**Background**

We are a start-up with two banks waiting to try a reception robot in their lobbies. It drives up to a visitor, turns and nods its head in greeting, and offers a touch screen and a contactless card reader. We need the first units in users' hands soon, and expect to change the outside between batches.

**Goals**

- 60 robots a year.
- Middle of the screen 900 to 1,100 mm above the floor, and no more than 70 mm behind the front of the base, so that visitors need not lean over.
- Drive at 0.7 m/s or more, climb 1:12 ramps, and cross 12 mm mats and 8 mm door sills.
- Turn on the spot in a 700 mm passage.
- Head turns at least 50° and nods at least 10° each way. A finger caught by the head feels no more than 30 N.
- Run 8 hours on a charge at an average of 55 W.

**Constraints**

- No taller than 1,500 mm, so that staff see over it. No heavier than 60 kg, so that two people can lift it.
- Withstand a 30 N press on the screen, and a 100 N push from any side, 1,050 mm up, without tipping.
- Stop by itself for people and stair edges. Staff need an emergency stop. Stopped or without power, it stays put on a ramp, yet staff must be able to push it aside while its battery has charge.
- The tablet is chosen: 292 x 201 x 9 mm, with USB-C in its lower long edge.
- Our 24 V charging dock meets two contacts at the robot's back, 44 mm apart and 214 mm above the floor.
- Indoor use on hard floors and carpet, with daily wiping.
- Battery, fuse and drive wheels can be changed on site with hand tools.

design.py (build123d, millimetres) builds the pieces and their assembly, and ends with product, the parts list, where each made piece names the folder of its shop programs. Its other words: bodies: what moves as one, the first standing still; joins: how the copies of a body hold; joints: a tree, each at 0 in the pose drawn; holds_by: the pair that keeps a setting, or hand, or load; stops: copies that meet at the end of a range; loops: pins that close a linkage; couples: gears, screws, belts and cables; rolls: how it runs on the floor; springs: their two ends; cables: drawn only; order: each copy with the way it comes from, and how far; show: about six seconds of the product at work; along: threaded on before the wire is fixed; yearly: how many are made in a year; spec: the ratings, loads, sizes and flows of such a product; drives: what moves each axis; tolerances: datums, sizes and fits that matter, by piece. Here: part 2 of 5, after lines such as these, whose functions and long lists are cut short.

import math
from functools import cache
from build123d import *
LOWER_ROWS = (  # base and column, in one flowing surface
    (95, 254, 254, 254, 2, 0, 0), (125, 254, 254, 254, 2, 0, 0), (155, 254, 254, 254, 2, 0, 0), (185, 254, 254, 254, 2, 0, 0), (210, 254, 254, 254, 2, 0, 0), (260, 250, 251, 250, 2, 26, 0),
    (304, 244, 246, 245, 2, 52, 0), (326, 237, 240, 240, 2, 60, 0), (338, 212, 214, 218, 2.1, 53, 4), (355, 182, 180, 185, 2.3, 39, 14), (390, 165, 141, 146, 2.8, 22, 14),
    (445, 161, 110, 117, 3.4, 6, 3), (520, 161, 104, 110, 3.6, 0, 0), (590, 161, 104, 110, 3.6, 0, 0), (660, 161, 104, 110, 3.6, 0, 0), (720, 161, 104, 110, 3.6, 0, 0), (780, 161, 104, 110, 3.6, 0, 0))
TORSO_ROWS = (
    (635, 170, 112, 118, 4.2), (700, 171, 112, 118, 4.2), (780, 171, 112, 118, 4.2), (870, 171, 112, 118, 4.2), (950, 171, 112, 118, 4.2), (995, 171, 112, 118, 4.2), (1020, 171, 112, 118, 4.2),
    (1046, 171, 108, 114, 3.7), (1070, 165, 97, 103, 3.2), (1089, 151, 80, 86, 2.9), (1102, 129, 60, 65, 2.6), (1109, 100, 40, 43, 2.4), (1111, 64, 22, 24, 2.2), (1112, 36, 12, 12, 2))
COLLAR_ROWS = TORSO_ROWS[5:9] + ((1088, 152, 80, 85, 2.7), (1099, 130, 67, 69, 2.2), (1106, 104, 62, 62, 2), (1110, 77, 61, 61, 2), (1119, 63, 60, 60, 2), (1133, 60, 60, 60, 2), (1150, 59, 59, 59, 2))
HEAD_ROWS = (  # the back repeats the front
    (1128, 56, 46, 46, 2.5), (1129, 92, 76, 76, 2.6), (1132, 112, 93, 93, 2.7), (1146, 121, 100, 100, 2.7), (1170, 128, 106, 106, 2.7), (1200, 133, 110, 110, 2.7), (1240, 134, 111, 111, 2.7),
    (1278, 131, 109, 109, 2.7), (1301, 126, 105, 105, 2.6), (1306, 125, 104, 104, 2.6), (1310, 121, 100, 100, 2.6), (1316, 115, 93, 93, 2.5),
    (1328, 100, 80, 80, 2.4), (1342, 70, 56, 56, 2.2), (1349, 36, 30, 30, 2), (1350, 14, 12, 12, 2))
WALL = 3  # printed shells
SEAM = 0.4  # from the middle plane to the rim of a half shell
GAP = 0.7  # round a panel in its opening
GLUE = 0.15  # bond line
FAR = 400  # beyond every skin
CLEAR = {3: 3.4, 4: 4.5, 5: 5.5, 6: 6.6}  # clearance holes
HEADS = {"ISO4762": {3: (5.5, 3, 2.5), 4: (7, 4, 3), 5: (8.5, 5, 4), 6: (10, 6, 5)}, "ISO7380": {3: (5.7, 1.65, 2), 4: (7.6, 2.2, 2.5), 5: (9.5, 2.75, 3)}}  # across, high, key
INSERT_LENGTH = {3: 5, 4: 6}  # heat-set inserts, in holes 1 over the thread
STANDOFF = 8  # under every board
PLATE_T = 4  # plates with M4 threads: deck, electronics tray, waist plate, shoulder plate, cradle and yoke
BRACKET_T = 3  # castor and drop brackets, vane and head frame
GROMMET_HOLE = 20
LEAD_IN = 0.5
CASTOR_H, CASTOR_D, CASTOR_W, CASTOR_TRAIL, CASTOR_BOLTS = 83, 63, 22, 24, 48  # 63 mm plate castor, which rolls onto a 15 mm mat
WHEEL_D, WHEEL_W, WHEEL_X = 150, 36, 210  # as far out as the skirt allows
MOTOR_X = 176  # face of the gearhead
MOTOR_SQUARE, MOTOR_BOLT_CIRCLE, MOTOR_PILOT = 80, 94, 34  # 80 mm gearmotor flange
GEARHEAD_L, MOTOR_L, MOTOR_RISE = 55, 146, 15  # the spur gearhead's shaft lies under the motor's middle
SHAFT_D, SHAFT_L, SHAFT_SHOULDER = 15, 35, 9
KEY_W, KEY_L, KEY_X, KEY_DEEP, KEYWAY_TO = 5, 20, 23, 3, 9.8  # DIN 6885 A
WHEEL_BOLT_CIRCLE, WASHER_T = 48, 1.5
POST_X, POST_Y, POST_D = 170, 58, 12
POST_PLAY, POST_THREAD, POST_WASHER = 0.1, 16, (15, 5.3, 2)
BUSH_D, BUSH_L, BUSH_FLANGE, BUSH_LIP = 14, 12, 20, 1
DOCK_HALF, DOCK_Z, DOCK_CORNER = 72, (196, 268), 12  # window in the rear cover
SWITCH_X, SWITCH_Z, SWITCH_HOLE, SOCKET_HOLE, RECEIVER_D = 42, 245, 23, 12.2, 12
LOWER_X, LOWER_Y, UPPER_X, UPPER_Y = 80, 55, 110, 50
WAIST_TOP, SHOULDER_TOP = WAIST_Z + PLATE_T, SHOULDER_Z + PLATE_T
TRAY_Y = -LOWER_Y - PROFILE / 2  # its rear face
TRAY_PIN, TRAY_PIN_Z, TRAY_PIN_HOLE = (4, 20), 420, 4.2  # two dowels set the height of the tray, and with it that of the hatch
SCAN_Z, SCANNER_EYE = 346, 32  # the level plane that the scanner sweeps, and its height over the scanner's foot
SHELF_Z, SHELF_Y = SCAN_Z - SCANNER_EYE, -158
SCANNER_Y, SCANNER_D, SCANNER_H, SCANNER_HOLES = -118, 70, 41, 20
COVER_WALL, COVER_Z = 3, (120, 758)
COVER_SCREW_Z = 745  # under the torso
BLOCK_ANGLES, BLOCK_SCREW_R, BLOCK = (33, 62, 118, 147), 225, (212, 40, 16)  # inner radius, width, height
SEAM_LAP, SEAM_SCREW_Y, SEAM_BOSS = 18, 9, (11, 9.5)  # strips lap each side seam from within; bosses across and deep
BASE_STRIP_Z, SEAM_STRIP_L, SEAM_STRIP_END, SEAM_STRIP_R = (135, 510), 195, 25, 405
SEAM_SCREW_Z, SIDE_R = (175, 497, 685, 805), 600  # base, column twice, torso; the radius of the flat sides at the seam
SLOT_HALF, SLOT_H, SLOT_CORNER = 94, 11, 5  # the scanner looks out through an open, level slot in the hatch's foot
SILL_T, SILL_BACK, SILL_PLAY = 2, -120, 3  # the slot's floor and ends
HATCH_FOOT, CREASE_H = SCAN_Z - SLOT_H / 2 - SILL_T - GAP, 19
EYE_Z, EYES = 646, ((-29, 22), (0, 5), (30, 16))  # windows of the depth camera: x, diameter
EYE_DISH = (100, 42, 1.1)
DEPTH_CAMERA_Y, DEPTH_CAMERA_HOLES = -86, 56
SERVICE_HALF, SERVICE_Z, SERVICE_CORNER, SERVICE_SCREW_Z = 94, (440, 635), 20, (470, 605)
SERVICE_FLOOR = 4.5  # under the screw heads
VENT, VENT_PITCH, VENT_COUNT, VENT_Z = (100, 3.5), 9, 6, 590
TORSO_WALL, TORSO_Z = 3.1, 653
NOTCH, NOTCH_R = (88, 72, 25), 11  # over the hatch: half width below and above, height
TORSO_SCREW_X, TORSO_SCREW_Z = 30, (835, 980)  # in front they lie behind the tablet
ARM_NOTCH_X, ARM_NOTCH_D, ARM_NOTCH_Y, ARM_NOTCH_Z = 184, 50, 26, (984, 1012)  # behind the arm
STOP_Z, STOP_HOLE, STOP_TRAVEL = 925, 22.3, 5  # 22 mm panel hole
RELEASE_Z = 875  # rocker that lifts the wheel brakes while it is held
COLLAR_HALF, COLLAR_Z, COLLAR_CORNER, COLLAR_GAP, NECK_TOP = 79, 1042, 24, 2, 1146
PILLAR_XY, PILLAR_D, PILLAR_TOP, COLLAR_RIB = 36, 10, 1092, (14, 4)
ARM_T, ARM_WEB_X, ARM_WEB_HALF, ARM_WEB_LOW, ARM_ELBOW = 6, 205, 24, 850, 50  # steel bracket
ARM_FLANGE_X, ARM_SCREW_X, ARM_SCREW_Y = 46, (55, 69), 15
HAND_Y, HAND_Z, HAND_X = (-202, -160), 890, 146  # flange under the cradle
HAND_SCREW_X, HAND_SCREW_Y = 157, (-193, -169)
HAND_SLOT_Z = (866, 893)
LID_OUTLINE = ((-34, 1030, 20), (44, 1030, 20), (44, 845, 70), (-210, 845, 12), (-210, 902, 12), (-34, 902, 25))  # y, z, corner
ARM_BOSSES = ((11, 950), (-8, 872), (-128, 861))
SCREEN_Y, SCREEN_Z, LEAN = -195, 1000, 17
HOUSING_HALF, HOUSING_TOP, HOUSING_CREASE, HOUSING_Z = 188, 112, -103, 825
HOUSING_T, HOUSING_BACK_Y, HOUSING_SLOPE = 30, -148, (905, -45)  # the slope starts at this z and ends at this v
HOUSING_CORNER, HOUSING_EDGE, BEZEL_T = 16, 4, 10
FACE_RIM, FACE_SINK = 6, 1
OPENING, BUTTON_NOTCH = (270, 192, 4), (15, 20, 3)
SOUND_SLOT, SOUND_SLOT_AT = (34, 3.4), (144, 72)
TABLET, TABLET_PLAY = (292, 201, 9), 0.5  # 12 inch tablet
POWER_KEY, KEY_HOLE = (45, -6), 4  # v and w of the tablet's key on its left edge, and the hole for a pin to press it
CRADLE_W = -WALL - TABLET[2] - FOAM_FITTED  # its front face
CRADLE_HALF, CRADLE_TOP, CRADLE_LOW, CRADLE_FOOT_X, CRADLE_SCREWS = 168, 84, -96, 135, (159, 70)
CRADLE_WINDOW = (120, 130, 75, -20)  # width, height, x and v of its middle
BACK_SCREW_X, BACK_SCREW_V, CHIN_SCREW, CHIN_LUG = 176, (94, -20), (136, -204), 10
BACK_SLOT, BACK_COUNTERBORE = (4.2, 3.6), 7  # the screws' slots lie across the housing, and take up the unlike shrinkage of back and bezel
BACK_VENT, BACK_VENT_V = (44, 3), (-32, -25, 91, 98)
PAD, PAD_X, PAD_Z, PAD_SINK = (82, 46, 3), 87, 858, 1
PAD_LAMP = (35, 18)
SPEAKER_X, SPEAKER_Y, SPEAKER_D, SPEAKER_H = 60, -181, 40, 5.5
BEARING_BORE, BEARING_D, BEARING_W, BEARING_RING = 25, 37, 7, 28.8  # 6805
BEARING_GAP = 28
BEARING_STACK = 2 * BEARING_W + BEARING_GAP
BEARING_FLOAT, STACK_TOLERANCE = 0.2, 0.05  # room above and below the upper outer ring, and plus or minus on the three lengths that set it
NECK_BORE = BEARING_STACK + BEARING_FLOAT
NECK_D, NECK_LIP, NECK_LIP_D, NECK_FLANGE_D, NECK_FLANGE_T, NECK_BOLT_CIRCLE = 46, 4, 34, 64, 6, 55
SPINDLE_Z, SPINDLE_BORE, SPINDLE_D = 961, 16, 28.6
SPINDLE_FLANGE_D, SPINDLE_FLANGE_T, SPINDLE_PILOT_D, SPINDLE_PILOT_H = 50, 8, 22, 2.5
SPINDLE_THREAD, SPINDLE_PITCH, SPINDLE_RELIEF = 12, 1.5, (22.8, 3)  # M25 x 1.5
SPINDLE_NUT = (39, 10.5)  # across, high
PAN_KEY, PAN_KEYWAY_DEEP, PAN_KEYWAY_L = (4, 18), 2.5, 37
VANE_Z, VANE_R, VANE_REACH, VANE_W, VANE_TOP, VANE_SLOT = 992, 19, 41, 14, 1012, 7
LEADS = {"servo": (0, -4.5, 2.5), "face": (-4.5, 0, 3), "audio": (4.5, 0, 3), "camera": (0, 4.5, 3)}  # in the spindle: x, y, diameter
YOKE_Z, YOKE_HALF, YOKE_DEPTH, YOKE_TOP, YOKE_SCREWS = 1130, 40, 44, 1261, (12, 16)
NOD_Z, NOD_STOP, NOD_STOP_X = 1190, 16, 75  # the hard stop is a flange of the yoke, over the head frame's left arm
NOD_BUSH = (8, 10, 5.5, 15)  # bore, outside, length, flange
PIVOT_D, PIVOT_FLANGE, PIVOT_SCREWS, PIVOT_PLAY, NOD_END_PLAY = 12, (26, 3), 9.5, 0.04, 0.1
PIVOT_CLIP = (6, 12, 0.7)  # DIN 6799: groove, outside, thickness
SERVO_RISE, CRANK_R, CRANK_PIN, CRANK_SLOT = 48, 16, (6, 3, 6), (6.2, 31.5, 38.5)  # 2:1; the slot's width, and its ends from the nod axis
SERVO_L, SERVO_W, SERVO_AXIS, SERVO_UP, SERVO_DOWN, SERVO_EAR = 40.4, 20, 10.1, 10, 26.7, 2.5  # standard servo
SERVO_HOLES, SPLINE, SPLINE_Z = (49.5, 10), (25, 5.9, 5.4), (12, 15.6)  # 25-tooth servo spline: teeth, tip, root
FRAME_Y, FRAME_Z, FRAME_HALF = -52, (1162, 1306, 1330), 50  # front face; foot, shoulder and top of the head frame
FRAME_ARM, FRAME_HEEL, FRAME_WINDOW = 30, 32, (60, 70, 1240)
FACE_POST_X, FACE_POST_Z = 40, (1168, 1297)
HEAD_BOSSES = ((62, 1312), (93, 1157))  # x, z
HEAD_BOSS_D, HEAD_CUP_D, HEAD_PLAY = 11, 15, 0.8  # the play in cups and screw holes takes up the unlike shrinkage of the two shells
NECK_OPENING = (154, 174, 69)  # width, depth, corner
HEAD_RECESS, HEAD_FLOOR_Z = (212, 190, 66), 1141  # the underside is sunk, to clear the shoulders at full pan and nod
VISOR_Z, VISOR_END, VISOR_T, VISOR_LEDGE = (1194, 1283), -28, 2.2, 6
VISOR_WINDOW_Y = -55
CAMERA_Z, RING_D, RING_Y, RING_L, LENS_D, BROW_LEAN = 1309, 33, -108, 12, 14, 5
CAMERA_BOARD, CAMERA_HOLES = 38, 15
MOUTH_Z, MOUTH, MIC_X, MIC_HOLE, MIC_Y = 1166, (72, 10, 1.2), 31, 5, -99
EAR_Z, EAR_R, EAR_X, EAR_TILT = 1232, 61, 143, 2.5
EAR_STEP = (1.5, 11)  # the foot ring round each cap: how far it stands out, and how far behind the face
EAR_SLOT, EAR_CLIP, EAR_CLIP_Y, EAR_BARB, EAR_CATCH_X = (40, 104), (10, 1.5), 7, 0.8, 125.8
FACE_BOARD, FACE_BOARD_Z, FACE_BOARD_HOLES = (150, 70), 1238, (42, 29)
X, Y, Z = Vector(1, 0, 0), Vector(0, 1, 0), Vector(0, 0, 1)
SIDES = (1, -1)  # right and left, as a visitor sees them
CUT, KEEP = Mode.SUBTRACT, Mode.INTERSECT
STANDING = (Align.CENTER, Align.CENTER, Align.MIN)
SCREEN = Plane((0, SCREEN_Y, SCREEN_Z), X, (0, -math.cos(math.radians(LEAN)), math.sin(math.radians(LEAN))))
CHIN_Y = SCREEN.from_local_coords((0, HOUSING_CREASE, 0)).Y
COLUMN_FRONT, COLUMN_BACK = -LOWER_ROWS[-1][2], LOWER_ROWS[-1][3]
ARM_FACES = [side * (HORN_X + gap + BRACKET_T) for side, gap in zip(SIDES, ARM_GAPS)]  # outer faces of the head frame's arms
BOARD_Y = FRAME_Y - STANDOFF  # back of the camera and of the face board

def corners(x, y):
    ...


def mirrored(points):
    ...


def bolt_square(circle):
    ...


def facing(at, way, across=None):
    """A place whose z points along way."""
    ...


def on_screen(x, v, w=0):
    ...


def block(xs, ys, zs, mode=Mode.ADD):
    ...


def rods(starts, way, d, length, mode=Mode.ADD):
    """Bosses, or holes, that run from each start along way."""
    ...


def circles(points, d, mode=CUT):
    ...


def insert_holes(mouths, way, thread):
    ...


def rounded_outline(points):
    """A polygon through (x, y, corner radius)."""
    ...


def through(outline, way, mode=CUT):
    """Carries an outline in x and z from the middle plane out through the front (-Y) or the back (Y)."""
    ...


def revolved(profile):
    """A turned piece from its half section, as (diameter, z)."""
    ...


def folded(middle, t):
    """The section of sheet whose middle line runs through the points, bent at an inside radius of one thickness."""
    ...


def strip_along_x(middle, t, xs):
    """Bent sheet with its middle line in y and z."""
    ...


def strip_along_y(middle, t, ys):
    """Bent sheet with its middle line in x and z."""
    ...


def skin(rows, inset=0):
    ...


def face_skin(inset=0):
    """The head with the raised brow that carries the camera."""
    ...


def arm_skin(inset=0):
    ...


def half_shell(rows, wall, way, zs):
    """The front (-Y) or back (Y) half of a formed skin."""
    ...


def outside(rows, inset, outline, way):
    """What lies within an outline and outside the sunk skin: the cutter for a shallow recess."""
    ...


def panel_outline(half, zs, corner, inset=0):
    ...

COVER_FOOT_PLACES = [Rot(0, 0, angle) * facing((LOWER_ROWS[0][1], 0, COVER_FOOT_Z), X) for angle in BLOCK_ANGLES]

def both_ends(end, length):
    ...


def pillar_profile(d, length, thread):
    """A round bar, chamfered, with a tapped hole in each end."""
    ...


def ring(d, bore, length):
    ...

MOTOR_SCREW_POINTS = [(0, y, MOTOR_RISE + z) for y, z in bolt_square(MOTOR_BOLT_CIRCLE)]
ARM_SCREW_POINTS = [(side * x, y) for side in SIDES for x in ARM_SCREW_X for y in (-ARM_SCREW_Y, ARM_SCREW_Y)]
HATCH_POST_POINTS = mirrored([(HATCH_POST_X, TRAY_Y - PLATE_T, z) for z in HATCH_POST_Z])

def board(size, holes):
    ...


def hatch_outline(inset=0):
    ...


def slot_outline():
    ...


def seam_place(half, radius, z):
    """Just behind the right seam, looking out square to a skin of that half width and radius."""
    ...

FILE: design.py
def both_sides(place, z):
    """A place on the right, and the same turned over to the left about the height z."""
    return [place, Pos(0, 0, z) * Rot(0, 180, 0) * Pos(0, 0, -z) * place]


BASE_HALF, COLUMN_HALF, TORSO_HALF = LOWER_ROWS[0][1], LOWER_ROWS[-1][1], TORSO_ROWS[2][1]
SEAM_SKINS = ((BASE_HALF, BASE_HALF), (COLUMN_HALF, SIDE_R), (COLUMN_HALF, SIDE_R), (TORSO_HALF, SIDE_R))
SEAM_PLACES = [place for (half, radius), z in zip(SEAM_SKINS, SEAM_SCREW_Z) for place in both_sides(seam_place(half, radius, z), z)]  # right and left in turn, from the base up
COVER_SEAM_PLACES, TORSO_SEAM_PLACES = SEAM_PLACES[:6], SEAM_PLACES[6:]
STRIP_SINK, HANGING = COVER_WALL + GLUE, (Align.CENTER, Align.CENTER, Align.MAX)


def seam_bosses(places, mode):
    with Locations(*places):
        Cylinder(SEAM_BOSS[0] / 2, STRIP_SINK + SEAM_BOSS[1], align=HANGING, mode=mode)


def seam_insert_holes(places):
    with Locations(*places):
        Cylinder(5 / 2, STRIP_SINK + INSERT_LENGTH[4] + 2, align=HANGING, mode=CUT)


@cache
def make_left_base_strip():
    """Bonded in the front cover; the rear cover slides over its free half and is screwed to it."""
    places = SEAM_PLACES[1:4:2]
    with BuildPart() as room:
        add(skin(LOWER_ROWS, STRIP_SINK + WALL))
        seam_bosses(places, CUT)
    with BuildPart() as strip:
        add(skin(LOWER_ROWS, STRIP_SINK))
        block((-FAR, 0), (-SEAM_LAP, SEAM_LAP), BASE_STRIP_Z, KEEP)
        add(room.part, mode=CUT)
        seam_insert_holes(places)
    return strip.part


def make_right_base_strip():
    return other_hand(make_left_base_strip())


def make_seam_strip():
    """The same for the straight seams of column and torso, with x from the cover's outside. A boss at each end lets it serve either side."""
    places = [seam_place(0, SIDE_R, side * (SEAM_STRIP_L / 2 - SEAM_STRIP_END)) for side in SIDES]
    with BuildPart() as strip:
        block((-STRIP_SINK - WALL, 0), (-SEAM_LAP, SEAM_LAP), (-SEAM_STRIP_L / 2, SEAM_STRIP_L / 2))
        seam_bosses(places, Mode.ADD)
        with Locations((-STRIP_SINK - SEAM_STRIP_R, 0, 0)):
            Cylinder(SEAM_STRIP_R, SEAM_STRIP_L, rotation=(0, 0, 180), mode=KEEP)
        seam_insert_holes(places)
    return strip.part


def make_front_cover():
    with BuildPart() as cover:
        add(half_shell(LOWER_ROWS, COVER_WALL, -Y, COVER_Z))
        through(hatch_outline(), -Y)
        rods([(0, 0, COVER_SCREW_Z)], -Y, CLEAR[4], FAR, CUT)
    return cover.part


def make_rear_cover():
    """Screwed on from outside: it comes off, after the rear torso, for the battery."""
    with BuildPart() as cover:
        add(half_shell(LOWER_ROWS, COVER_WALL, Y, COVER_Z))
        through(panel_outline(SERVICE_HALF, SERVICE_Z, SERVICE_CORNER), Y)
        through(panel_outline(DOCK_HALF, DOCK_Z, DOCK_CORNER), Y)
        rods([(0, 0, COVER_SCREW_Z)], Y, CLEAR[4], FAR, CUT)
        with Locations(*COVER_FOOT_PLACES, *COVER_SEAM_PLACES):
            Cylinder(CLEAR[4] / 2, 4 * COVER_WALL, mode=CUT)
    return cover.part


def make_cover_block():
    """Screwed to the deck. The front cover is bonded to four of them, the rear cover screwed to the other four."""
    inner, width, height = BLOCK
    with BuildPart() as piece:
        Cylinder(LOWER_ROWS[0][1] - COVER_WALL - GLUE, height, align=STANDING)
        block((inner, FAR), (-width / 2, width / 2), (0, height), KEEP)
        for side in SIDES:
            block((inner, BLOCK_SCREW_R + 17), (side * 8, side * width), (0, height), CUT)
        insert_holes([(BLOCK_SCREW_R, 0, 0)], Z, 4)
        insert_holes([(LOWER_ROWS[0][1] - COVER_WALL - GLUE, 0, height / 2)], -X, 4)
    return piece.part


DEPTH_CAMERA_POINTS = mirrored([(DEPTH_CAMERA_HOLES, DEPTH_CAMERA_Y, EYE_Z)])


def make_hatch():
    length, height, deep = EYE_DISH
    radius = (height / 2) ** 2 / (2 * deep)
    half, roof = SLOT_HALF + SILL_T + GLUE, SCAN_Z + SLOT_H / 2
    with BuildPart() as room:
        add(skin(LOWER_ROWS, WALL))
        rods(HATCH_POST_POINTS, -Y, 11, 100, CUT)
        for side in SIDES:  # cheeks, between which the sill is bonded
            block((side * half, side * FAR), (-FAR, SILL_BACK), (0, roof + WALL), CUT)
    with BuildSketch() as crease:
        with Locations((0, HATCH_FOOT + CREASE_H)):
            Rectangle(2 * half, 1)
    with BuildPart() as hatch:
        through(hatch_outline(GAP), -Y, Mode.ADD)
        block((-half, half), (-FAR, 0), (0, roof), CUT)
        add(skin(LOWER_ROWS), mode=KEEP)
        add(room.part, mode=CUT)
        rods(DEPTH_CAMERA_POINTS, -Y, 8, DEPTH_CAMERA_Y - COLUMN_FRONT - 2)
        add(outside(LOWER_ROWS, 0.7, crease.sketch, -Y), mode=CUT)
        with BuildSketch(Plane.XY.offset(EYE_Z)):  # shallow dish round the sensor windows
            with BuildLine():
                ThreePointArc((-length, COLUMN_FRONT - 3 * deep), (0, COLUMN_FRONT + deep), (length, COLUMN_FRONT - 3 * deep))
                Polyline((length, COLUMN_FRONT - 3 * deep), (length, COLUMN_FRONT - radius), (-length, COLUMN_FRONT - radius), (-length, COLUMN_FRONT - 3 * deep))
            make_face()
        revolve(axis=Axis((0, COLUMN_FRONT - radius, EYE_Z), X), mode=CUT)
        for x, d in EYES:
            rods([(x, DEPTH_CAMERA_Y, EYE_Z)], -Y, d, 40, CUT)
        insert_holes(HATCH_POST_POINTS, -Y, 4)
        insert_holes(DEPTH_CAMERA_POINTS, -Y, 3)
    return hatch.part


def make_scanner_sill():
    """Floor and ends of the open slot, matt so that no stray light reaches the receiver. Nothing lies in the beam, over 130 degrees ahead."""
    half = SLOT_HALF + SILL_T
    with BuildPart() as sill:
        through(hatch_outline(GAP), -Y, Mode.ADD)
        block((-half, half), (-FAR, SILL_BACK), (0, SCAN_Z + SLOT_H / 2 - GLUE), KEEP)
        through(slot_outline(), -Y)
        add(skin(LOWER_ROWS), mode=KEEP)
        rods([(0, SCANNER_Y, SHELF_Z)], Z, SCANNER_D + 2 * SILL_PLAY, SCANNER_H, CUT)
    return sill.part


SERVICE_POST_POINTS = mirrored([(LOWER_X, -TRAY_Y, z) for z in SERVICE_SCREW_Z])


def make_service_cover():
    with BuildPart() as room:
        add(skin(LOWER_ROWS, WALL))
        rods(SERVICE_POST_POINTS, Y, 14, 100, CUT)
    with BuildSketch() as vents:
        with Locations((0, VENT_Z)), GridLocations(0, VENT_PITCH, 1, VENT_COUNT):
            SlotOverall(*VENT)
    with BuildPart() as cover:
        through(panel_outline(SERVICE_HALF, SERVICE_Z, SERVICE_CORNER, GAP), Y, Mode.ADD)
        add(skin(LOWER_ROWS), mode=KEEP)
        add(room.part, mode=CUT)
        through(vents.sketch, Y)
        rods(SERVICE_POST_POINTS, Y, CLEAR[4], 100, CUT)
        rods([Vector(p) + Y * SERVICE_FLOOR for p in SERVICE_POST_POINTS], Y, 9, 100, CUT)
    return cover.part


def collar_outline(inset=0):
    return panel_outline(COLLAR_HALF + COLLAR_GAP, (COLLAR_Z - COLLAR_GAP, NECK_TOP + 60), COLLAR_CORNER + COLLAR_GAP, inset)


def notch_outline():
    low, high, height = NOTCH
    flank = [(2 * low - high, TORSO_Z - height, 0), (high, TORSO_Z + height, NOTCH_R)]
    return rounded_outline(flank + [(-x, z, r) for x, z, r in reversed(flank)])


TORSO_SCREW_POINTS = mirrored([(TORSO_SCREW_X, z) for z in TORSO_SCREW_Z])


def torso_half(way):
    with BuildPart() as shell:
        add(half_shell(TORSO_ROWS, TORSO_WALL, way, (TORSO_Z, NECK_TOP)))
        through(collar_outline(), way)
        rods(mirrored([(ARM_NOTCH_X, 0, sum(ARM_NOTCH_Z) / 2)]), way, ARM_NOTCH_D, ARM_NOTCH_Y, CUT)
        rods([(x, 0, z) for x, z in TORSO_SCREW_POINTS], way, CLEAR[4], FAR, CUT)
    return shell.part


def make_front_torso():
    with BuildPart() as shell:
        add(torso_half(-Y))
        through(notch_outline(), -Y)
    return shell.part


def make_rear_torso():
    with BuildPart() as shell:
        add(torso_half(Y))
        rods([(0, 0, STOP_Z)], Y, STOP_HOLE, FAR, CUT)
        rods([(0, 0, RELEASE_Z)], Y, SWITCH_HOLE, FAR, CUT)
        with Locations(*TORSO_SEAM_PLACES):
            Cylinder(CLEAR[4] / 2, 4 * TORSO_WALL, mode=CUT)
    return shell.part


def make_collar():
    width, height = COLLAR_RIB
    with BuildPart() as room:
        add(skin(COLLAR_ROWS, WALL))
        for x in (PILLAR_XY, -PILLAR_XY):
            block((x - width / 2, x + width / 2), (-FAR, FAR), (PILLAR_TOP, PILLAR_TOP + height), CUT)
    with BuildPart() as collar:
        extrude(Plane.XZ * collar_outline(COLLAR_GAP), FAR, both=True)
        block((-FAR, FAR), (-FAR, FAR), (0, NECK_TOP), KEEP)
        add(skin(COLLAR_ROWS), mode=KEEP)
        add(room.part, mode=CUT)
        rods([(x, y, PILLAR_TOP) for x, y in corners(PILLAR_XY, PILLAR_XY)], Z, CLEAR[4], height, CUT)
    return collar.part


def make_collar_pillar():
    return revolved(pillar_profile(PILLAR_D, PILLAR_TOP - SHOULDER_TOP, 4))


# ---------------------------------------------------------------- arms

def arm_boss_points(x):
    return [(x, y, z) for y, z in ARM_BOSSES]


def make_right_arm_bracket():
    """An L of steel inside the arm: one flange lies on the shoulder plate, the other under the cradle."""
    middle, half = ARM_WEB_X + ARM_T / 2, ARM_WEB_HALF
    shoulder, hand = SHOULDER_TOP + ARM_T / 2, HAND_Z - ARM_T / 2
    top, wrist = shoulder - 2 * ARM_T, hand - 2 * ARM_T
    web = rounded_outline([(-half, top, 0), (-half, wrist, 15), (HAND_Y[0], wrist, 0), (HAND_Y[0], ARM_WEB_LOW, 6), (half, ARM_WEB_LOW, ARM_ELBOW), (half, top, 0)])
    with BuildPart() as bracket:
        extrude(Plane.YZ.offset(ARM_WEB_X) * web, ARM_T, dir=X)
        strip_along_y([(ARM_FLANGE_X, shoulder), (middle, shoulder), (middle, top - 1)], ARM_T, (-half, half))
        strip_along_y([(HAND_X, hand), (middle, hand), (middle, wrist - 1)], ARM_T, HAND_Y)
        rods(arm_boss_points(ARM_WEB_X), X, CLEAR[4], ARM_T, CUT)
        rods([(x, y, SHOULDER_TOP) for x, y in ARM_SCREW_POINTS if x > 0], Z, CLEAR[4], ARM_T, CUT)
        rods([(HAND_SCREW_X, y, HAND_Z) for y in HAND_SCREW_Y], -Z, CLEAR[4], ARM_T, CUT)
    return bracket.part


def lid_prism(inset, to_x, mode):
    outline = rounded_outline(LID_OUTLINE)
    with BuildSketch(Plane.YZ.offset(to_x)) as lid:
        add(outline)
        if inset:
            offset(amount=-inset)
    extrude(lid.sketch, 60, dir=-X, mode=mode)


@cache
def make_right_arm():
    """Open toward the body, where the lid closes it."""
    with BuildPart() as room:
        add(arm_skin(WALL))
        rods(arm_boss_points(ARM_WEB_X + ARM_T), X, 11, 40, CUT)
    with BuildPart() as arm:
        add(arm_skin())
        add(room.part, mode=CUT)
        lid_prism(0, ARM_WEB_X, CUT)
        insert_holes(arm_boss_points(ARM_WEB_X + ARM_T), X, 4)
    return arm.part


@cache
def make_right_arm_lid():
    with BuildPart() as room:
        add(arm_skin(WALL))
        rods(arm_boss_points(ARM_WEB_X + 1), -X, 13, 60, CUT)
    with BuildPart() as lid:
        lid_prism(SEAM, ARM_WEB_X, Mode.ADD)
        add(arm_skin(), mode=KEEP)
        add(room.part, mode=CUT)
        block((0, FAR), (-ARM_WEB_HALF - 1, ARM_WEB_HALF + 1), ARM_NOTCH_Z, CUT)
        block((0, FAR), (HAND_Y[0] - 1, HAND_Y[1] + 1), HAND_SLOT_Z, CUT)
        rods(arm_boss_points(ARM_WEB_X), -X, CLEAR[4], 60, CUT)
        rods(arm_boss_points(ARM_WEB_X - WALL), -X, 8.5, 60, CUT)
    return lid.part


def other_hand(right):
    with BuildPart() as left:
        add(right)
        mirror(about=Plane.YZ, mode=Mode.REPLACE)
    return left.part


def make_left_arm_bracket():
    return other_hand(make_right_arm_bracket())


def make_left_arm():
    return other_hand(make_right_arm())


def make_left_arm_lid():
    return other_hand(make_right_arm_lid())


# ---------------------------------------------------------------- tablet housing

def side_view(v, w=0):
    point = on_screen(0, v, w)
    return point.Y, point.Z


@cache
def housing(inset=0):
    """A leaning slab over an upright chin."""
    slope_z, slope_v = HOUSING_SLOPE
    with BuildPart() as body:
        with BuildSketch(Plane.YZ):
            Polygon(side_view(HOUSING_TOP), side_view(HOUSING_CREASE), (CHIN_Y, HOUSING_Z), (HOUSING_BACK_Y, HOUSING_Z), (HOUSING_BACK_Y, slope_z),
                    side_view(slope_v, -HOUSING_T), side_view(HOUSING_TOP, -HOUSING_T), align=None)
            if inset:
                offset(amount=-inset, kind=Kind.INTERSECTION)
        extrude(amount=HOUSING_HALF - inset, both=True)
        ends = body.faces().sort_by(Axis.Z)
        fillet([edge for face in (ends[0], ends[-1]) for edge in face.edges() if abs(edge.center().X) > 1], HOUSING_CORNER - inset)
        if not inset:
            flats = [face for face in body.faces().filter_by(GeomType.PLANE) if abs(face.normal_at().Y) > 0.5]
            fillet([edge for face in flats for edge in face.edges() if abs(edge.center().X) > 1 or not HOUSING_Z + 1 < edge.center().Z < SCREEN_Z], HOUSING_EDGE)
    return body.part


def bezel_zone(mode):
    """All that lies before the joint of bezel and back."""
    knee = HOUSING_CREASE + BEZEL_T * math.tan(math.radians(LEAN / 2))
    with BuildSketch(Plane.YZ) as zone:
        Polygon(side_view(150, 20), (CHIN_Y - 40, HOUSING_Z - 20), (CHIN_Y + BEZEL_T, HOUSING_Z - 20), side_view(knee, -BEZEL_T), side_view(150, -BEZEL_T), align=None)
    extrude(zone.sketch, FAR, both=True, mode=mode)


BACK_SCREW_POINTS = mirrored([(BACK_SCREW_X, v) for v in BACK_SCREW_V])
BACK_SCREW_PLACES = [facing(on_screen(x, v, -BEZEL_T), -SCREEN.z_dir) for x, v in BACK_SCREW_POINTS]
CHIN_SCREW_POINTS = mirrored([(*CHIN_SCREW, HOUSING_Z)])
CHIN_INSERT_POINTS = [Vector(point) + Z * (WALL + GLUE) for point in CHIN_SCREW_POINTS]
CRADLE_POINTS = [on_screen(x, v, CRADLE_W) for x, v in corners(*CRADLE_SCREWS)]
HAND_SCREW_POINTS = [(side * HAND_SCREW_X, y) for side in SIDES for y in HAND_SCREW_Y]


@cache
def housing_shell():
    with BuildPart() as room:
        add(housing(WALL))
        with Locations(*BACK_SCREW_PLACES):
            Cylinder(5, 160, mode=CUT)
    with BuildPart() as shell:
        add(housing())
        add(room.part, mode=CUT)
    return shell.part

def make_tablet_bezel():
    """Comes off forward with tablet and cradle, once the hand, chin and back screws are out."""
    width, height = TABLET[0] + 2 * TABLET_PLAY, TABLET[1] + 2 * TABLET_PLAY
    top, low = HOUSING_TOP - FACE_RIM, HOUSING_CREASE + 2
    with BuildPart() as bezel:
        add(housing_shell())
        bezel_zone(KEEP)
        rods(CRADLE_POINTS, SCREEN.z_dir, 9, -CRADLE_W - WALL + 0.5)
        for x, y, z in CHIN_INSERT_POINTS:  # lugs that reach over the back's floor
            block((x - CHIN_LUG / 2, x + CHIN_LUG / 2), (CHIN_Y + WALL - 1, y + CHIN_LUG / 2), (z, z + CHIN_LUG))
        with Locations(SCREEN.location * Pos(WALL - HOUSING_HALF - 1, *POWER_KEY)):  # guides a pin to the power key
            Box(HOUSING_HALF - WALL - TABLET[0] / 2 - 1, KEY_HOLE + 4, KEY_HOLE + 3, align=(Align.MIN, Align.CENTER, Align.CENTER))
        rods([on_screen(-HOUSING_HALF, *POWER_KEY)], X, KEY_HOLE, HOUSING_HALF - TABLET[0] / 2 - 2, CUT)
        with BuildSketch(SCREEN.offset(0.5 - WALL)):  # corner ribs that locate the tablet
            Rectangle(width + 4, height + 3)
            Rectangle(width, height, mode=CUT)
            Rectangle(width - 50, 2 * height, mode=CUT)
            Rectangle(2 * width, height - 40, mode=CUT)
        extrude(amount=-6)
        with BuildSketch(SCREEN):  # the face lies a little below its rim
            with Locations((0, (top + low) / 2)):
                RectangleRounded(2 * (HOUSING_HALF - FACE_RIM), top - low, HOUSING_CORNER - FACE_RIM)
        extrude(amount=-FACE_SINK, mode=CUT)
        with BuildSketch(SCREEN):
            RectangleRounded(*OPENING)
            with Locations((OPENING[0] / 2, 0)):
                RectangleRounded(*BUTTON_NOTCH)
            with Locations(*mirrored([SOUND_SLOT_AT])):
                SlotOverall(*SOUND_SLOT, rotation=90)
        extrude(amount=-WALL, mode=CUT)
        with Locations((PAD_X, CHIN_Y, PAD_Z)):
            Box(PAD[0] + 2 * GLUE, 2 * PAD_SINK, PAD[1] + 2 * GLUE, mode=CUT)
        rods([(PAD_X + PAD_LAMP[0], CHIN_Y, PAD_Z + PAD_LAMP[1])], Y, 3, WALL, CUT)
        insert_holes(CRADLE_POINTS, SCREEN.z_dir, 3)
        insert_holes(CHIN_INSERT_POINTS, Z, 3)
        for place in BACK_SCREW_PLACES:
            insert_holes([place.position], -place.z_axis.direction, 3)
    return bezel.part


SPEAKER_POINTS = mirrored([(SPEAKER_X, SPEAKER_Y, HOUSING_Z + WALL)])


def make_tablet_back():
    with BuildPart() as back:
        add(housing_shell())
        bezel_zone(CUT)
        rods(SPEAKER_POINTS, Z, SPEAKER_D + 4, 3)
        rods(SPEAKER_POINTS, Z, SPEAKER_D + 2 * GLUE, 3, CUT)
        with BuildSketch(Plane.XY.offset(HOUSING_Z)):  # sound slots
            with Locations(*[p[:2] for p in SPEAKER_POINTS]), GridLocations(0, 5, 1, 5):
                SlotOverall(26, 2.5)
        extrude(amount=WALL, mode=CUT)
        with BuildSketch(SCREEN.offset(-HOUSING_T)):  # vents for the tablet's heat
            with Locations(*[(0, v) for v in BACK_VENT_V]), GridLocations(BACK_VENT[0] + 8, 0, 5, 1):
                SlotOverall(*BACK_VENT)
        extrude(amount=WALL, mode=CUT)
        for side in SIDES:
            block((side * (HOUSING_HALF - 2 * WALL), side * FAR), (HAND_Y[0] - 1, HAND_Y[1] + 1), HAND_SLOT_Z, CUT)
        rods([(x, y, HOUSING_Z) for x, y in HAND_SCREW_POINTS], Z, 10, WALL, CUT)
        with BuildSketch(Plane.XY.offset(HOUSING_Z)):  # slots for the chin screws
            with Locations(*mirrored([CHIN_SCREW])):
                SlotOverall(*BACK_SLOT)
        extrude(amount=WALL, mode=CUT)
        with BuildSketch(SCREEN.offset(-BEZEL_T)):  # slots for the back screws
            with Locations(*BACK_SCREW_POINTS):
                SlotOverall(*BACK_SLOT)
        extrude(amount=-WALL, mode=CUT)
        with Locations(*BACK_SCREW_PLACES), Locations((0, 0, WALL)):
            Cylinder(BACK_COUNTERBORE / 2, 80, align=STANDING, mode=CUT)
    return back.part


def make_tablet_cradle():
    """Presses the tablet into the bezel, and stands with two feet on the hands."""
    middle, foot = CRADLE_W - PLATE_T / 2, HAND_Z + PLATE_T / 2
    knee = (foot - side_view(0, middle)[1]) / math.cos(math.radians(LEAN))
    with BuildPart() as cradle:
        with BuildSketch(SCREEN.offset(CRADLE_W)):
            with Locations((0, (CRADLE_TOP + CRADLE_LOW) / 2)):
                Rectangle(2 * CRADLE_HALF, CRADLE_TOP - CRADLE_LOW)
            with Locations(*mirrored([CRADLE_WINDOW[2:]])):
                RectangleRounded(*CRADLE_WINDOW[:2], 10, mode=CUT)
            circles(corners(*CRADLE_SCREWS), CLEAR[3])
        extrude(amount=-PLATE_T)
        for side in SIDES:
            strip_along_x([side_view(CRADLE_LOW + 1, middle), side_view(knee, middle), (HAND_Y[1], foot)], PLATE_T, (side * CRADLE_FOOT_X, side * CRADLE_HALF))
        rods([(x, y, HAND_Z) for x, y in HAND_SCREW_POINTS], Z, 4, PLATE_T, CUT)
    return cradle.part


def make_card_pad():
    width, height, thick = PAD
    with BuildPart() as pad:
        Box(width, height, thick, align=STANDING)
        chamfer(pad.edges().group_by(Axis.Z)[-1], LEAD_IN)
        with BuildSketch(Plane.XY.offset(thick)):  # grooves above and below the touch field
            with Locations((0, -18)):
                SlotOverall(74, 2)
            with Locations((2, 12)):
                SlotOverall(40, 1)
            with Locations((0, -4)):
                RectangleRounded(20, 16, 1.5)
        extrude(amount=-0.8, mode=CUT)
        block((-9, 9), (-12, -8), (1, thick + 1))  # ledge that the card is laid against
        rods([PAD_LAMP], Z, 5, thick, CUT)
    return pad.part


# ---------------------------------------------------------------- neck

NECK_OUTSIDE = [(NECK_FLANGE_D - 1, 0), (NECK_FLANGE_D, LEAD_IN), (NECK_FLANGE_D, NECK_FLANGE_T), (NECK_D, NECK_FLANGE_T), (NECK_D, NECK_BORE + NECK_LIP - 1), (NECK_D - 2, NECK_BORE + NECK_LIP)]
NECK_INSIDE = [(BEARING_D + 1, 0), (BEARING_D, LEAD_IN), (BEARING_D, NECK_BORE), (NECK_LIP_D, NECK_BORE), (NECK_LIP_D, NECK_BORE + NECK_LIP)]


def make_neck_housing():
    """Both bearings are a push fit, and go in from below. The lower one stands on the shoulder plate; the upper one floats under the lip, so that no clamping force passes the balls."""
    with BuildPart() as neck:
        add(revolved(NECK_OUTSIDE + NECK_INSIDE[::-1]))
        rods(bolt_square(NECK_BOLT_CIRCLE), Z, CLEAR[4], NECK_FLANGE_T, CUT)
    return neck.part


SPINDLE_SEAT, SPINDLE_TOP = SHOULDER_TOP + BEARING_STACK - SPINDLE_Z, YOKE_Z - SPINDLE_Z
SPINDLE_OUTSIDE = [(BEARING_BORE - 2, 0), (BEARING_BORE, 1), (BEARING_BORE, SPINDLE_SEAT), (SPINDLE_D, SPINDLE_SEAT), (SPINDLE_D, SPINDLE_TOP - SPINDLE_FLANGE_T),
                   (SPINDLE_FLANGE_D, SPINDLE_TOP - SPINDLE_FLANGE_T), (SPINDLE_FLANGE_D, SPINDLE_TOP), (SPINDLE_PILOT_D, SPINDLE_TOP),
                   (SPINDLE_PILOT_D, SPINDLE_TOP + SPINDLE_PILOT_H - LEAD_IN), (SPINDLE_PILOT_D - 1, SPINDLE_TOP + SPINDLE_PILOT_H)]


def make_neck_spindle():
    """Hollow for the head's cables; the keyway drives pulley and vane."""
    length, (relief_d, relief_w) = SPINDLE_TOP + SPINDLE_PILOT_H, SPINDLE_RELIEF
    with BuildPart() as spindle:
        add(revolved(SPINDLE_OUTSIDE + [(SPINDLE_BORE + 2, length), (SPINDLE_BORE, length - 1), (SPINDLE_BORE, 1), (SPINDLE_BORE + 2, 0)]))
        with Locations((0, 0, SPINDLE_THREAD)):
            add(ring(2 * BEARING_BORE, relief_d, relief_w), mode=CUT)
        with BuildSketch(Plane.XZ.offset(PAN_KEYWAY_DEEP - BEARING_BORE / 2)):
            SlotOverall(2 * PAN_KEYWAY_L, PAN_KEY[0], rotation=90)
        extrude(amount=-2 * PAN_KEYWAY_DEEP, mode=CUT)
        rods([(x, y, SPINDLE_TOP) for x, y in corners(*YOKE_SCREWS)], -Z, 4, SPINDLE_FLANGE_T, CUT)
    return spindle.part


OUTER_SPACER = (BEARING_D - 0.1, NECK_LIP_D, BEARING_GAP - BEARING_FLOAT)  # outside, bore, length
INNER_SPACER = (SPINDLE_D, BEARING_BORE + 0.1, BEARING_GAP)
VANE_SPACER = (SPINDLE_D, BEARING_BORE + 0.1, SHOULDER_TOP - VANE_Z - BRACKET_T)


def make_outer_spacer():
    return ring(*OUTER_SPACER)


def make_inner_spacer():
    return ring(*INNER_SPACER)


def make_vane_spacer():
    return ring(*VANE_SPACER)


def make_home_vane():
    """Its finger breaks the home switch's beam, and runs in the shoulder plate's slot as the hard stop."""
    with BuildPart() as vane:
        with BuildSketch():
            Circle(VANE_R)
            Circle(BEARING_BORE / 2 + 0.15, mode=CUT)
            with Locations((0, BEARING_BORE / 2)):
                Rectangle(PAN_KEY[0] - 0.3, 2 * PAN_KEYWAY_DEEP - 0.6)
        extrude(amount=BRACKET_T)
        strip_along_x([(3 - VANE_R, BRACKET_T / 2), (-VANE_REACH, BRACKET_T / 2), (-VANE_REACH, VANE_TOP - VANE_Z)], BRACKET_T, (-VANE_W / 2, VANE_W / 2))
    return vane.part


SERVO_MIDDLE = SERVO_AXIS - SERVO_L / 2
SERVO_EAR_POINTS = [(SERVO_MIDDLE + a, b) for a, b in corners(SERVO_HOLES[0] / 2, SERVO_HOLES[1] / 2)]


def make_yoke():
    """Both legs carry a bush. The right one goes on up to the servo; the left one is bent out as the nod's hard stop."""
    leg, low, axis, tilt = YOKE_HALF - PLATE_T / 2, PLATE_T / 2, NOD_Z - YOKE_Z, math.radians(NOD_STOP)
    stop = axis + (FRAME_ARM / 2 + YOKE_DEPTH / 2 * math.sin(tilt)) / math.cos(tilt) + PLATE_T / 2
    with BuildPart() as yoke:
        strip_along_y([(-NOD_STOP_X, stop), (-leg, stop), (-leg, low), (leg, low), (leg, YOKE_TOP - YOKE_Z)], PLATE_T, (-YOKE_DEPTH / 2, YOKE_DEPTH / 2))
        fillet(yoke.edges().filter_by(Axis.X).group_by(Axis.Z)[-1], 10)
        with BuildSketch(Plane.YZ):
            with Locations((0, axis + SERVO_RISE + SERVO_MIDDLE)):
                Rectangle(SERVO_W + 0.5, SERVO_L + 0.5)
            circles([(y, axis + SERVO_RISE + z) for z, y in SERVO_EAR_POINTS], 4, Mode.ADD)
        extrude(amount=YOKE_HALF, mode=CUT)
        rods([(-YOKE_HALF, 0, axis)], X, NOD_BUSH[1], 2 * YOKE_HALF, CUT)
        rods([(0, 0)], Z, SPINDLE_PILOT_D + 0.3, PLATE_T, CUT)
        rods(corners(*YOKE_SCREWS), Z, CLEAR[4], PLATE_T, CUT)
    return yoke.part


PIVOT_SHOULDER = YOKE_HALF + BUSH_LIP + NOD_END_PLAY - ARM_FACES[0]  # z, from the flange's underside
PIVOT_GROOVE = PIVOT_SHOULDER - NOD_BUSH[2] - 2 * NOD_END_PLAY  # its flank toward the flange
PIVOT_GROOVE_W, PIVOT_TIP, PIVOT_JOURNAL, PIVOT_BODY = PIVOT_CLIP[2] + 0.05, PIVOT_GROOVE - 3, NOD_BUSH[0] - PIVOT_PLAY, PIVOT_D - PIVOT_PLAY
PIVOT_OUTSIDE = [(PIVOT_JOURNAL - 2 * LEAD_IN, PIVOT_TIP), (PIVOT_JOURNAL, PIVOT_TIP + LEAD_IN), (PIVOT_JOURNAL, PIVOT_SHOULDER), (PIVOT_BODY - 2 * LEAD_IN, PIVOT_SHOULDER),
                 (PIVOT_BODY, PIVOT_SHOULDER + LEAD_IN), (PIVOT_BODY, 0), (PIVOT_FLANGE[0], 0), PIVOT_FLANGE]
PIVOT_SCREW_POINTS = mirrored([(PIVOT_SCREWS, 0)])


def make_nod_pivot():
    """Screwed to an arm of the head frame; its journal runs in the yoke's bush. The right one is held endwise by shoulder and clip."""
    with BuildPart() as pivot:
        add(revolved([(0, PIVOT_TIP), *PIVOT_OUTSIDE, (0, PIVOT_FLANGE[1])]))
        with Locations((0, 0, PIVOT_GROOVE - PIVOT_GROOVE_W)):
            add(ring(PIVOT_D, PIVOT_CLIP[0], PIVOT_GROOVE_W), mode=CUT)
        rods(PIVOT_SCREW_POINTS, Z, CLEAR[3], PIVOT_FLANGE[1], CUT)
    return pivot.part


# ---------------------------------------------------------------- head

FACE_POST_POINTS = mirrored([(FACE_POST_X, FRAME_Y, z) for z in FACE_POST_Z])
CAMERA_POINTS = [(x, FRAME_Y, CAMERA_Z + z) for x, z in corners(CAMERA_HOLES, CAMERA_HOLES)]
FACE_BOARD_POINTS = [(x, FRAME_Y, FACE_BOARD_Z + z) for x, z in corners(*FACE_BOARD_HOLES)]
MIC_POINTS = mirrored([(MIC_X, MIC_Y, MOUTH_Z)])


def head_boss_points(y):
    return mirrored([(x, y, z) for x, z in HEAD_BOSSES])


def make_head_frame():
    """A plate behind the face, with two arms bent back to the pivots. The right one has a slotted lever for the crank, the left one a heel for the stop."""
    (foot, shoulder, top), (slot_w, slot_low, slot_high) = FRAME_Z, CRANK_SLOT
    crest, outside_right = CAMERA_BOARD / 2 + 3, Plane.YZ.offset(ARM_FACES[0])
    right = [(FRAME_HALF, foot, 5), (FRAME_HALF, shoulder, 5), (crest, shoulder, 3), (crest, top, 4)]
    with BuildPart() as frame:
        with BuildSketch(Plane.XZ.offset(-FRAME_Y)):
            add(rounded_outline(right + [(-x, z, r) for x, z, r in reversed(right)]))
            with Locations((0, FRAME_WINDOW[2])):
                RectangleRounded(*FRAME_WINDOW[:2], 8, mode=CUT)
            circles([(0, CAMERA_Z)], 16)
        extrude(amount=-BRACKET_T)
        for side, face, end in zip(SIDES, ARM_FACES, (0, FRAME_HEEL)):
            arm = face - side * BRACKET_T / 2
            section = folded([(side * (FRAME_HALF - 1), FRAME_Y + BRACKET_T / 2), (arm, FRAME_Y + BRACKET_T / 2), (arm, end)], BRACKET_T)
            extrude(Plane.XY.offset(NOD_Z - FRAME_ARM / 2) * section, FRAME_ARM, dir=Z)
        fillet(frame.edges().filter_by(Axis.X).group_by(Axis.Y)[-1], 3)
        with BuildSketch(outside_right):
            with Locations((0, NOD_Z + slot_high / 2)):
                SlotCenterToCenter(slot_high, FRAME_ARM, rotation=90)
            with Locations((0, NOD_Z + (slot_low + slot_high) / 2)):
                SlotCenterToCenter(slot_high - slot_low, slot_w, rotation=90, mode=CUT)
        extrude(amount=-BRACKET_T)
        rods([(-FAR, 0, NOD_Z)], X, PIVOT_D, 2 * FAR, CUT)
        rods([(-FAR, y, NOD_Z) for y, _ in PIVOT_SCREW_POINTS], X, 3, 2 * FAR, CUT)
        rods(FACE_POST_POINTS, Y, CLEAR[3], BRACKET_T, CUT)
        rods(CAMERA_POINTS + FACE_BOARD_POINTS, Y, 3, BRACKET_T, CUT)
    return frame.part


def head_openings():
    """For the neck, and behind each ear cap."""
    for outline, top in ((HEAD_RECESS, HEAD_FLOOR_Z), (NECK_OPENING, HEAD_FLOOR_Z + WALL + 1)):
        with BuildSketch(Plane.XY.offset(top)) as neck:
            RectangleRounded(*outline)
        extrude(neck.sketch, -20, mode=CUT)
    with BuildSketch(Plane.YZ) as ears:
        with Locations((0, EAR_Z)):
            RectangleRounded(*EAR_SLOT, 4)
    extrude(ears.sketch, FAR, both=True, mode=CUT)


def make_face_shell():
    low, high = VISOR_Z
    with BuildPart() as ledge:  # the wall is thicker behind the visor
        block((-FAR, FAR), (-FAR, VISOR_END + 4), (low - VISOR_LEDGE, high + VISOR_LEDGE))
        add(skin(HEAD_ROWS, VISOR_T + WALL), mode=CUT)
    with BuildPart() as rebate:
        block((-FAR, FAR), (-FAR, VISOR_END + 0.5), (low - 0.5, high + 0.5))
        add(skin(HEAD_ROWS, VISOR_T + GLUE), mode=CUT)
    with BuildPart() as room:
        add(face_skin(WALL))
        block((-FAR, FAR), (-FAR, 1), (HEAD_FLOOR_Z + WALL, 4 * FAR), KEEP)
        add(ledge.part, mode=CUT)
        rods(head_boss_points(2), -Y, HEAD_BOSS_D, 120, CUT)
        rods(FACE_POST_POINTS, -Y, 9, 80, CUT)
        rods([(0, RING_Y + RING_L + 2, CAMERA_Z)], -Y, RING_D + 4, 30, CUT)
        rods([Vector(p) + Y * 4 for p in MIC_POINTS], -Y, 11, 20, CUT)
    with BuildSketch() as mouth:
        with Locations((0, MOUTH_Z)):
            SlotOverall(*MOUTH[:2])
    with BuildPart() as shell:
        add(face_skin())
        block((-FAR, FAR), (-FAR, -SEAM), (0, 4 * FAR), KEEP)
        add(room.part, mode=CUT)
        block((-FAR, FAR), (-FAR, VISOR_WINDOW_Y), (low + VISOR_LEDGE, high - VISOR_LEDGE), CUT)
        add(rebate.part, mode=CUT)
        add(outside(HEAD_ROWS, MOUTH[2], mouth.sketch, -Y), mode=CUT)
        head_openings()
        rods([(0, RING_Y + RING_L, CAMERA_Z)], -Y, RING_D + 2 * GLUE, 30, CUT)
        rods([(0, BOARD_Y, CAMERA_Z)], -Y, LENS_D + 4, 60, CUT)
        with Locations(Location((0, RING_Y + 3.5, CAMERA_Z), (90 - BROW_LEAN, 0, 0))):  # the dished rim round the camera
            Cone(RING_D / 2 - 0.5, RING_D / 2 + 7.5, 4, align=STANDING, mode=CUT)
        rods(MIC_POINTS, -Y, MIC_HOLE, 20, CUT)
        rods(MIC_POINTS, Y, 6 + 2 * GLUE, 5, CUT)
        insert_holes(head_boss_points(-SEAM) + FACE_POST_POINTS, -Y, 3)
    return shell.part


def make_rear_head_shell():
    with BuildPart() as room:
        add(skin(HEAD_ROWS, WALL))
        block((-FAR, FAR), (-1, FAR), (HEAD_FLOOR_Z + WALL, 4 * FAR), KEEP)
        rods(head_boss_points(-2), Y, 12, 120, CUT)
    with BuildPart() as shell:
        add(skin(HEAD_ROWS))
        block((-FAR, FAR), (SEAM, FAR), (0, 4 * FAR), KEEP)
        add(room.part, mode=CUT)
        head_openings()
        rods(head_boss_points(-3), Y, HEAD_CUP_D, 6)  # cups that locate on the face shell's bosses
        rods(head_boss_points(-SEAM), -Y, HEAD_BOSS_D + HEAD_PLAY, 4, CUT)
        rods(head_boss_points(-SEAM), Y, 3 + HEAD_PLAY, 120, CUT)
        rods(head_boss_points(WALL - SEAM), Y, 6.8, 120, CUT)
    return shell.part


def make_visor():
    with BuildPart() as visor:
        add(skin(HEAD_ROWS))
        block((-FAR, FAR), (-FAR, VISOR_END), VISOR_Z, KEEP)
        add(skin(HEAD_ROWS, VISOR_T), mode=CUT)
    return visor.part


def ear_dish(inset):
    """A low dome with a round edge, on a stepped cone that sinks into the head."""
    proud, back = EAR_STEP
    step = [] if inset else [(EAR_R + proud, -back, 0), (EAR_R, -back, 0)]
    half_section = [(0, -30, 0), (EAR_R + 3 - inset, -30, 0), *step, (EAR_R - 2 - inset, -2.5 - inset, 8 - inset), (25, -inset, 150), (0, -inset, 0)]
    with BuildPart() as dish:
        with BuildSketch(Plane.XZ):
            add(rounded_outline(half_section))
        revolve(axis=Axis.Z)
    return Location((EAR_X, 0, EAR_Z), (0, 90 + EAR_TILT, 0)) * dish.part


def make_ear_cap():
    """Two ribs locate it in the head's opening. Two clips catch behind each shell; their 45 degree ramps let go at a firm pull."""
    edge, catch, (width, thick) = EAR_SLOT[1] / 2 - 0.05, EAR_CATCH_X, EAR_CLIP
    crest, root = catch - EAR_BARB, EAR_X + 5
    with BuildPart() as clips:
        with BuildSketch(*[Plane((0, side * EAR_CLIP_Y, EAR_Z), X, -Y) for side in SIDES]):
            Polygon((root, edge), (catch, edge), (crest, edge + EAR_BARB), (crest - 0.5, edge + EAR_BARB), (catch - 5, edge - 0.5), (catch - 5, edge - thick), (root, edge - thick), align=None)
            mirror(about=Plane.XZ)
        extrude(amount=width / 2, both=True)
        for side in SIDES:
            block((catch, root), (side * (EAR_SLOT[0] / 2 - 2), side * (EAR_SLOT[0] / 2 - 0.2)), (EAR_Z - 30, EAR_Z + 30))
        add(ear_dish(1), mode=KEEP)
    with BuildPart() as cap:
        add(ear_dish(0))
        add(ear_dish(2.5), mode=CUT)
        add(skin(HEAD_ROWS, -0.2), mode=CUT)
        add(clips.part)
    return cap.part


RING_OUTSIDE = [(RING_D - 1, 0), (RING_D, LEAD_IN), (RING_D, RING_L - 1), (RING_D - 2, RING_L)]
RING_INSIDE = [(LENS_D + 1, 0), (LENS_D + 1, RING_L - 4), (RING_D - 9, RING_L - 1), (RING_D - 9, RING_L)]


def make_camera_ring():
    return revolved(RING_OUTSIDE + RING_INSIDE[::-1])


def make_face_board():
    return board(FACE_BOARD, corners(*FACE_BOARD_HOLES))


# ---------------------------------------------------------------- bought parts, to their catalogue sizes

def hexagon(across, z, height, mode=Mode.ADD):
    with BuildSketch(Plane.XY.offset(z)) as flats:
        RegularPolygon(across / 2, 6, major_radius=False)
    extrude(flats.sketch, height, mode=mode)


@cache
def make_screw(standard, d, length):
    across, high, key = HEADS[standard][d]
    crown = [(across, 0.9 * high), (0.9 * across, high)] if standard == "ISO4762" else [(across, 0.15 * high), (0.88 * across, 0.5 * high), (0.68 * across, 0.82 * high), (0.45 * across, high)]
    with BuildPart() as screw:
        add(revolved([(0, -length), (0.76 * d, -length), (d, 0.12 * d - length), (d, 0), (across, 0), *crown, (0, high)]))
        hexagon(key, 0.45 * high, high, CUT)
    return screw.part


@cache
def make_nut(d, across, height):
    with BuildPart() as nut:
        hexagon(across, 0, height)
        Hole(d / 2)
    return nut.part


@cache
def make_locking_nut(d, across, height, collar):
    """With a nylon insert in its collar."""
    with BuildPart() as nut:
        hexagon(across, 0, height)
        rods([(0, 0, height)], Z, 0.9 * across, collar)
        Hole(d / 2)
    return nut.part


def make_spindle_nut():
    """Slotted for a hook spanner, with a nylon locking ring."""
    across, height = SPINDLE_NUT
    with BuildPart() as nut:
        add(revolved([(BEARING_BORE, 0), (across - 2, 0), (across, 1), (across, height - 3), (across - 5, height), (BEARING_BORE, height)]))
        with PolarLocations(across / 2, 4):
            Box(5, 5, height, align=STANDING, mode=CUT)
    return nut.part


def make_cable_grip():
    """Holds the head's leads in the top of the spindle, so that they twist below it and pull on no plug; its slits are left off"""
    with BuildPart() as grip:
        rods([(0, 0, 0)], -Z, SPINDLE_BORE + 0.5, 10)
        chamfer(grip.edges().sort_by(Axis.Z)[0], LEAD_IN)
        for x, y, d in LEADS.values():
            rods([(x, y, 0)], -Z, d, 10, CUT)
    return grip.part


def make_wheel_washer():
    return ring(20, 5.3, WASHER_T)


def make_post_washer():
    return ring(*POST_WASHER)


def make_tray_pin():
    d, length = TRAY_PIN
    return revolved(both_ends([(0, 0), (d - 0.8, 0), (d, 0.4)], length))


def make_pivot_clip():
    """Open toward -y."""
    groove, across, thick = PIVOT_CLIP
    with BuildPart() as clip:
        add(ring(across, groove, thick))
        block((-2.6, 2.6), (-across, 0), (0, thick), CUT)
    return clip.part


def make_crank_pin():
    return ring(*CRANK_PIN)


@cache
def make_insert(thread):
    with BuildPart() as insert:
        rods([(0, 0, 0)], -Z, thread + 1, INSERT_LENGTH[thread])
        Hole(thread / 2)
    return insert.part


def make_standoff():
    with BuildPart() as standoff:
        hexagon(5.5, 0, STANDOFF)
        rods([(0, 0, 0)], -Z, 3, 6)
        rods([(0, 0, STANDOFF)], -Z, 3, 6, CUT)
    return standoff.part


def make_slot_nut():
    """Its sprung ball presses on the slot's floor, and keeps it where it is put."""
    with BuildPart() as nut:
        with BuildSketch(Plane.YZ.offset(-4)):
            Polygon(*[(side * y, z) for side in SIDES for y, z in ((2.9, 1.3), (2.9, 0), (5, 0), (5, -1.6), (3.2, -3.4))[::-side]], align=None)
        extrude(amount=11.5)
        with Locations((5.2, 0, -3.15)):
            Sphere(1.25)
        Hole(2)
    return nut.part


def make_grommet():
    """Pushed in from above: its lower lip is a cone."""
    bore, flange, panel = GROMMET_HOLE - 5, GROMMET_HOLE + 5, PLATE_T
    return revolved([(bore, 2), (bore, -panel - 3), (GROMMET_HOLE - 1, -panel - 3), (GROMMET_HOLE + 2.5, -panel), (GROMMET_HOLE, -panel), (GROMMET_HOLE, 0), (flange, 0), (flange, 2)])


def make_key(width, length):
    with BuildPart() as key:
        with BuildSketch():
            SlotOverall(length, width)
        extrude(amount=width)
    return key.part


def flanged_bush(bore, d, length, flange):
    return revolved([(bore, BUSH_LIP), (bore, BUSH_LIP - length), (d - 0.4, BUSH_LIP - length), (d, BUSH_LIP - length + 0.6), (d, 0), (flange, 0), (flange, BUSH_LIP)])


def make_guide_bush():
    return flanged_bush(POST_D, BUSH_D, BUSH_L, BUSH_FLANGE)


def make_nod_bush():
    return flanged_bush(*NOD_BUSH)


def make_castor_plate():
    with BuildPart() as plate:
        with BuildSketch():
            RectangleRounded(60, 60, 5)
            circles(corners(CASTOR_BOLTS / 2, CASTOR_BOLTS / 2), 6.2)
        extrude(amount=-2)
        add(revolved([(0, -14), (9, -14), (11.6, -12.2), (8, -12.2), (8, -5.9), (36.8, -5.9), (29, -2), (0, -2)]))  # upper race and king pin
    return plate.part


CASTOR_AXLE = (-CASTOR_TRAIL, 0, CASTOR_D / 2 - CASTOR_H)


def make_castor_fork():
    x, _, z = CASTOR_AXLE
    with BuildPart() as fork:
        strip_along_x([(-13.5, -CASTOR_H), (-13.5, -11), (13.5, -11), (13.5, -CASTOR_H)], 2, (-40, 40))
        with BuildSketch(Plane.XZ):
            add(rounded_outline([(20, -9, 0), (-20, -9, 0), (x - 11, z - 7, 6), (x + 5, z - 9, 6), (20, -18, 0)]))
        extrude(amount=20, both=True, mode=KEEP)
        add(revolved([(0, -10), (40, -10), (36.8, -6), (0, -6)]))  # lower race
        rods([(0, 0, 0)], -Z, 8.2, 13, CUT)
        rods([(x, -18, z)], Y, 6, 36)
        rods([(x, -18.4, z), (x, 14.5, z)], Y, 10, 3.9)
    return fork.part


def make_castor_wheel():
    x, _, z = CASTOR_AXLE
    with BuildPart() as wheel:
        rods([(x, -CASTOR_W / 2, z)], Y, CASTOR_D, CASTOR_W)
        fillet(wheel.edges().filter_by(GeomType.CIRCLE), 3)
        rods([(x, -CASTOR_W / 2, z), (x, CASTOR_W / 2 - 4, z)], Y, CASTOR_D - 18, 4, CUT)
        rods([(x, -12.3, z)], Y, 14, 24.6)
        rods([(x, -13, z)], Y, 6.2, 26, CUT)
    return wheel.part


MOTOR_SOCKET = (-103, -48, MOTOR_RISE)


def make_gearmotor():
    """Gearhead, brushless motor, brake and encoder, about the output shaft; x points outward from the face."""
    middle = (0, 0, MOTOR_RISE)
    with BuildPart() as motor:
        with BuildSketch(Plane(middle, Y, X)):
            RectangleRounded(MOTOR_SQUARE, MOTOR_SQUARE, 7)
        extrude(amount=-GEARHEAD_L - 10)
        with BuildSketch(Plane(middle, Y, X).offset(-GEARHEAD_L)):  # joint of gearhead and motor
            Circle(MOTOR_SQUARE)
            RectangleRounded(MOTOR_SQUARE - 1, MOTOR_SQUARE - 1, 6.5, mode=CUT)
        extrude(amount=1, mode=CUT)
        for d, short in ((76, 35), (62, 10), (50, 0)):
            rods([middle], -X, d, MOTOR_L - short)
        rods([(0, 0, 0)], X, MOTOR_PILOT - 0.04, 3)
        rods([(3, 0, 0)], -X, SHAFT_D + 3.1, 33, CUT)
        rods(MOTOR_SCREW_POINTS, -X, 5, 12, CUT)
        x, y, z = MOTOR_SOCKET
        block((x - 20, x), (y - 10, y + 20), (z - 10, z + 10))
        block((x - 5, x), (y - 7, y + 7), (z - 8, z + 8), CUT)
    return motor.part


def make_gearmotor_shaft():
    with BuildPart() as shaft:
        rods([(-29.9, 0, 0)], X, SHAFT_D + 3, 29.9 + SHAFT_SHOULDER)
        rods([(0, 0, 0)], X, SHAFT_D - 0.02, SHAFT_L)
        chamfer(shaft.edges().sort_by(Axis.X)[-1], LEAD_IN)
        with BuildSketch(Plane.XY.offset(SHAFT_D / 2 - KEY_DEEP)):
            with Locations((KEY_X, 0)):
                SlotOverall(KEY_L, KEY_W - 0.02)  # P9 keyway
        extrude(amount=KEY_W, mode=CUT)
        rods([(SHAFT_L, 0, 0)], -X, 5, 14, CUT)
    return shaft.part


RIM_D = WHEEL_D - 24
WHEEL_SPAN = (WHEEL_X - MOTOR_X - WHEEL_W / 2, WHEEL_X - MOTOR_X + WHEEL_W / 2)
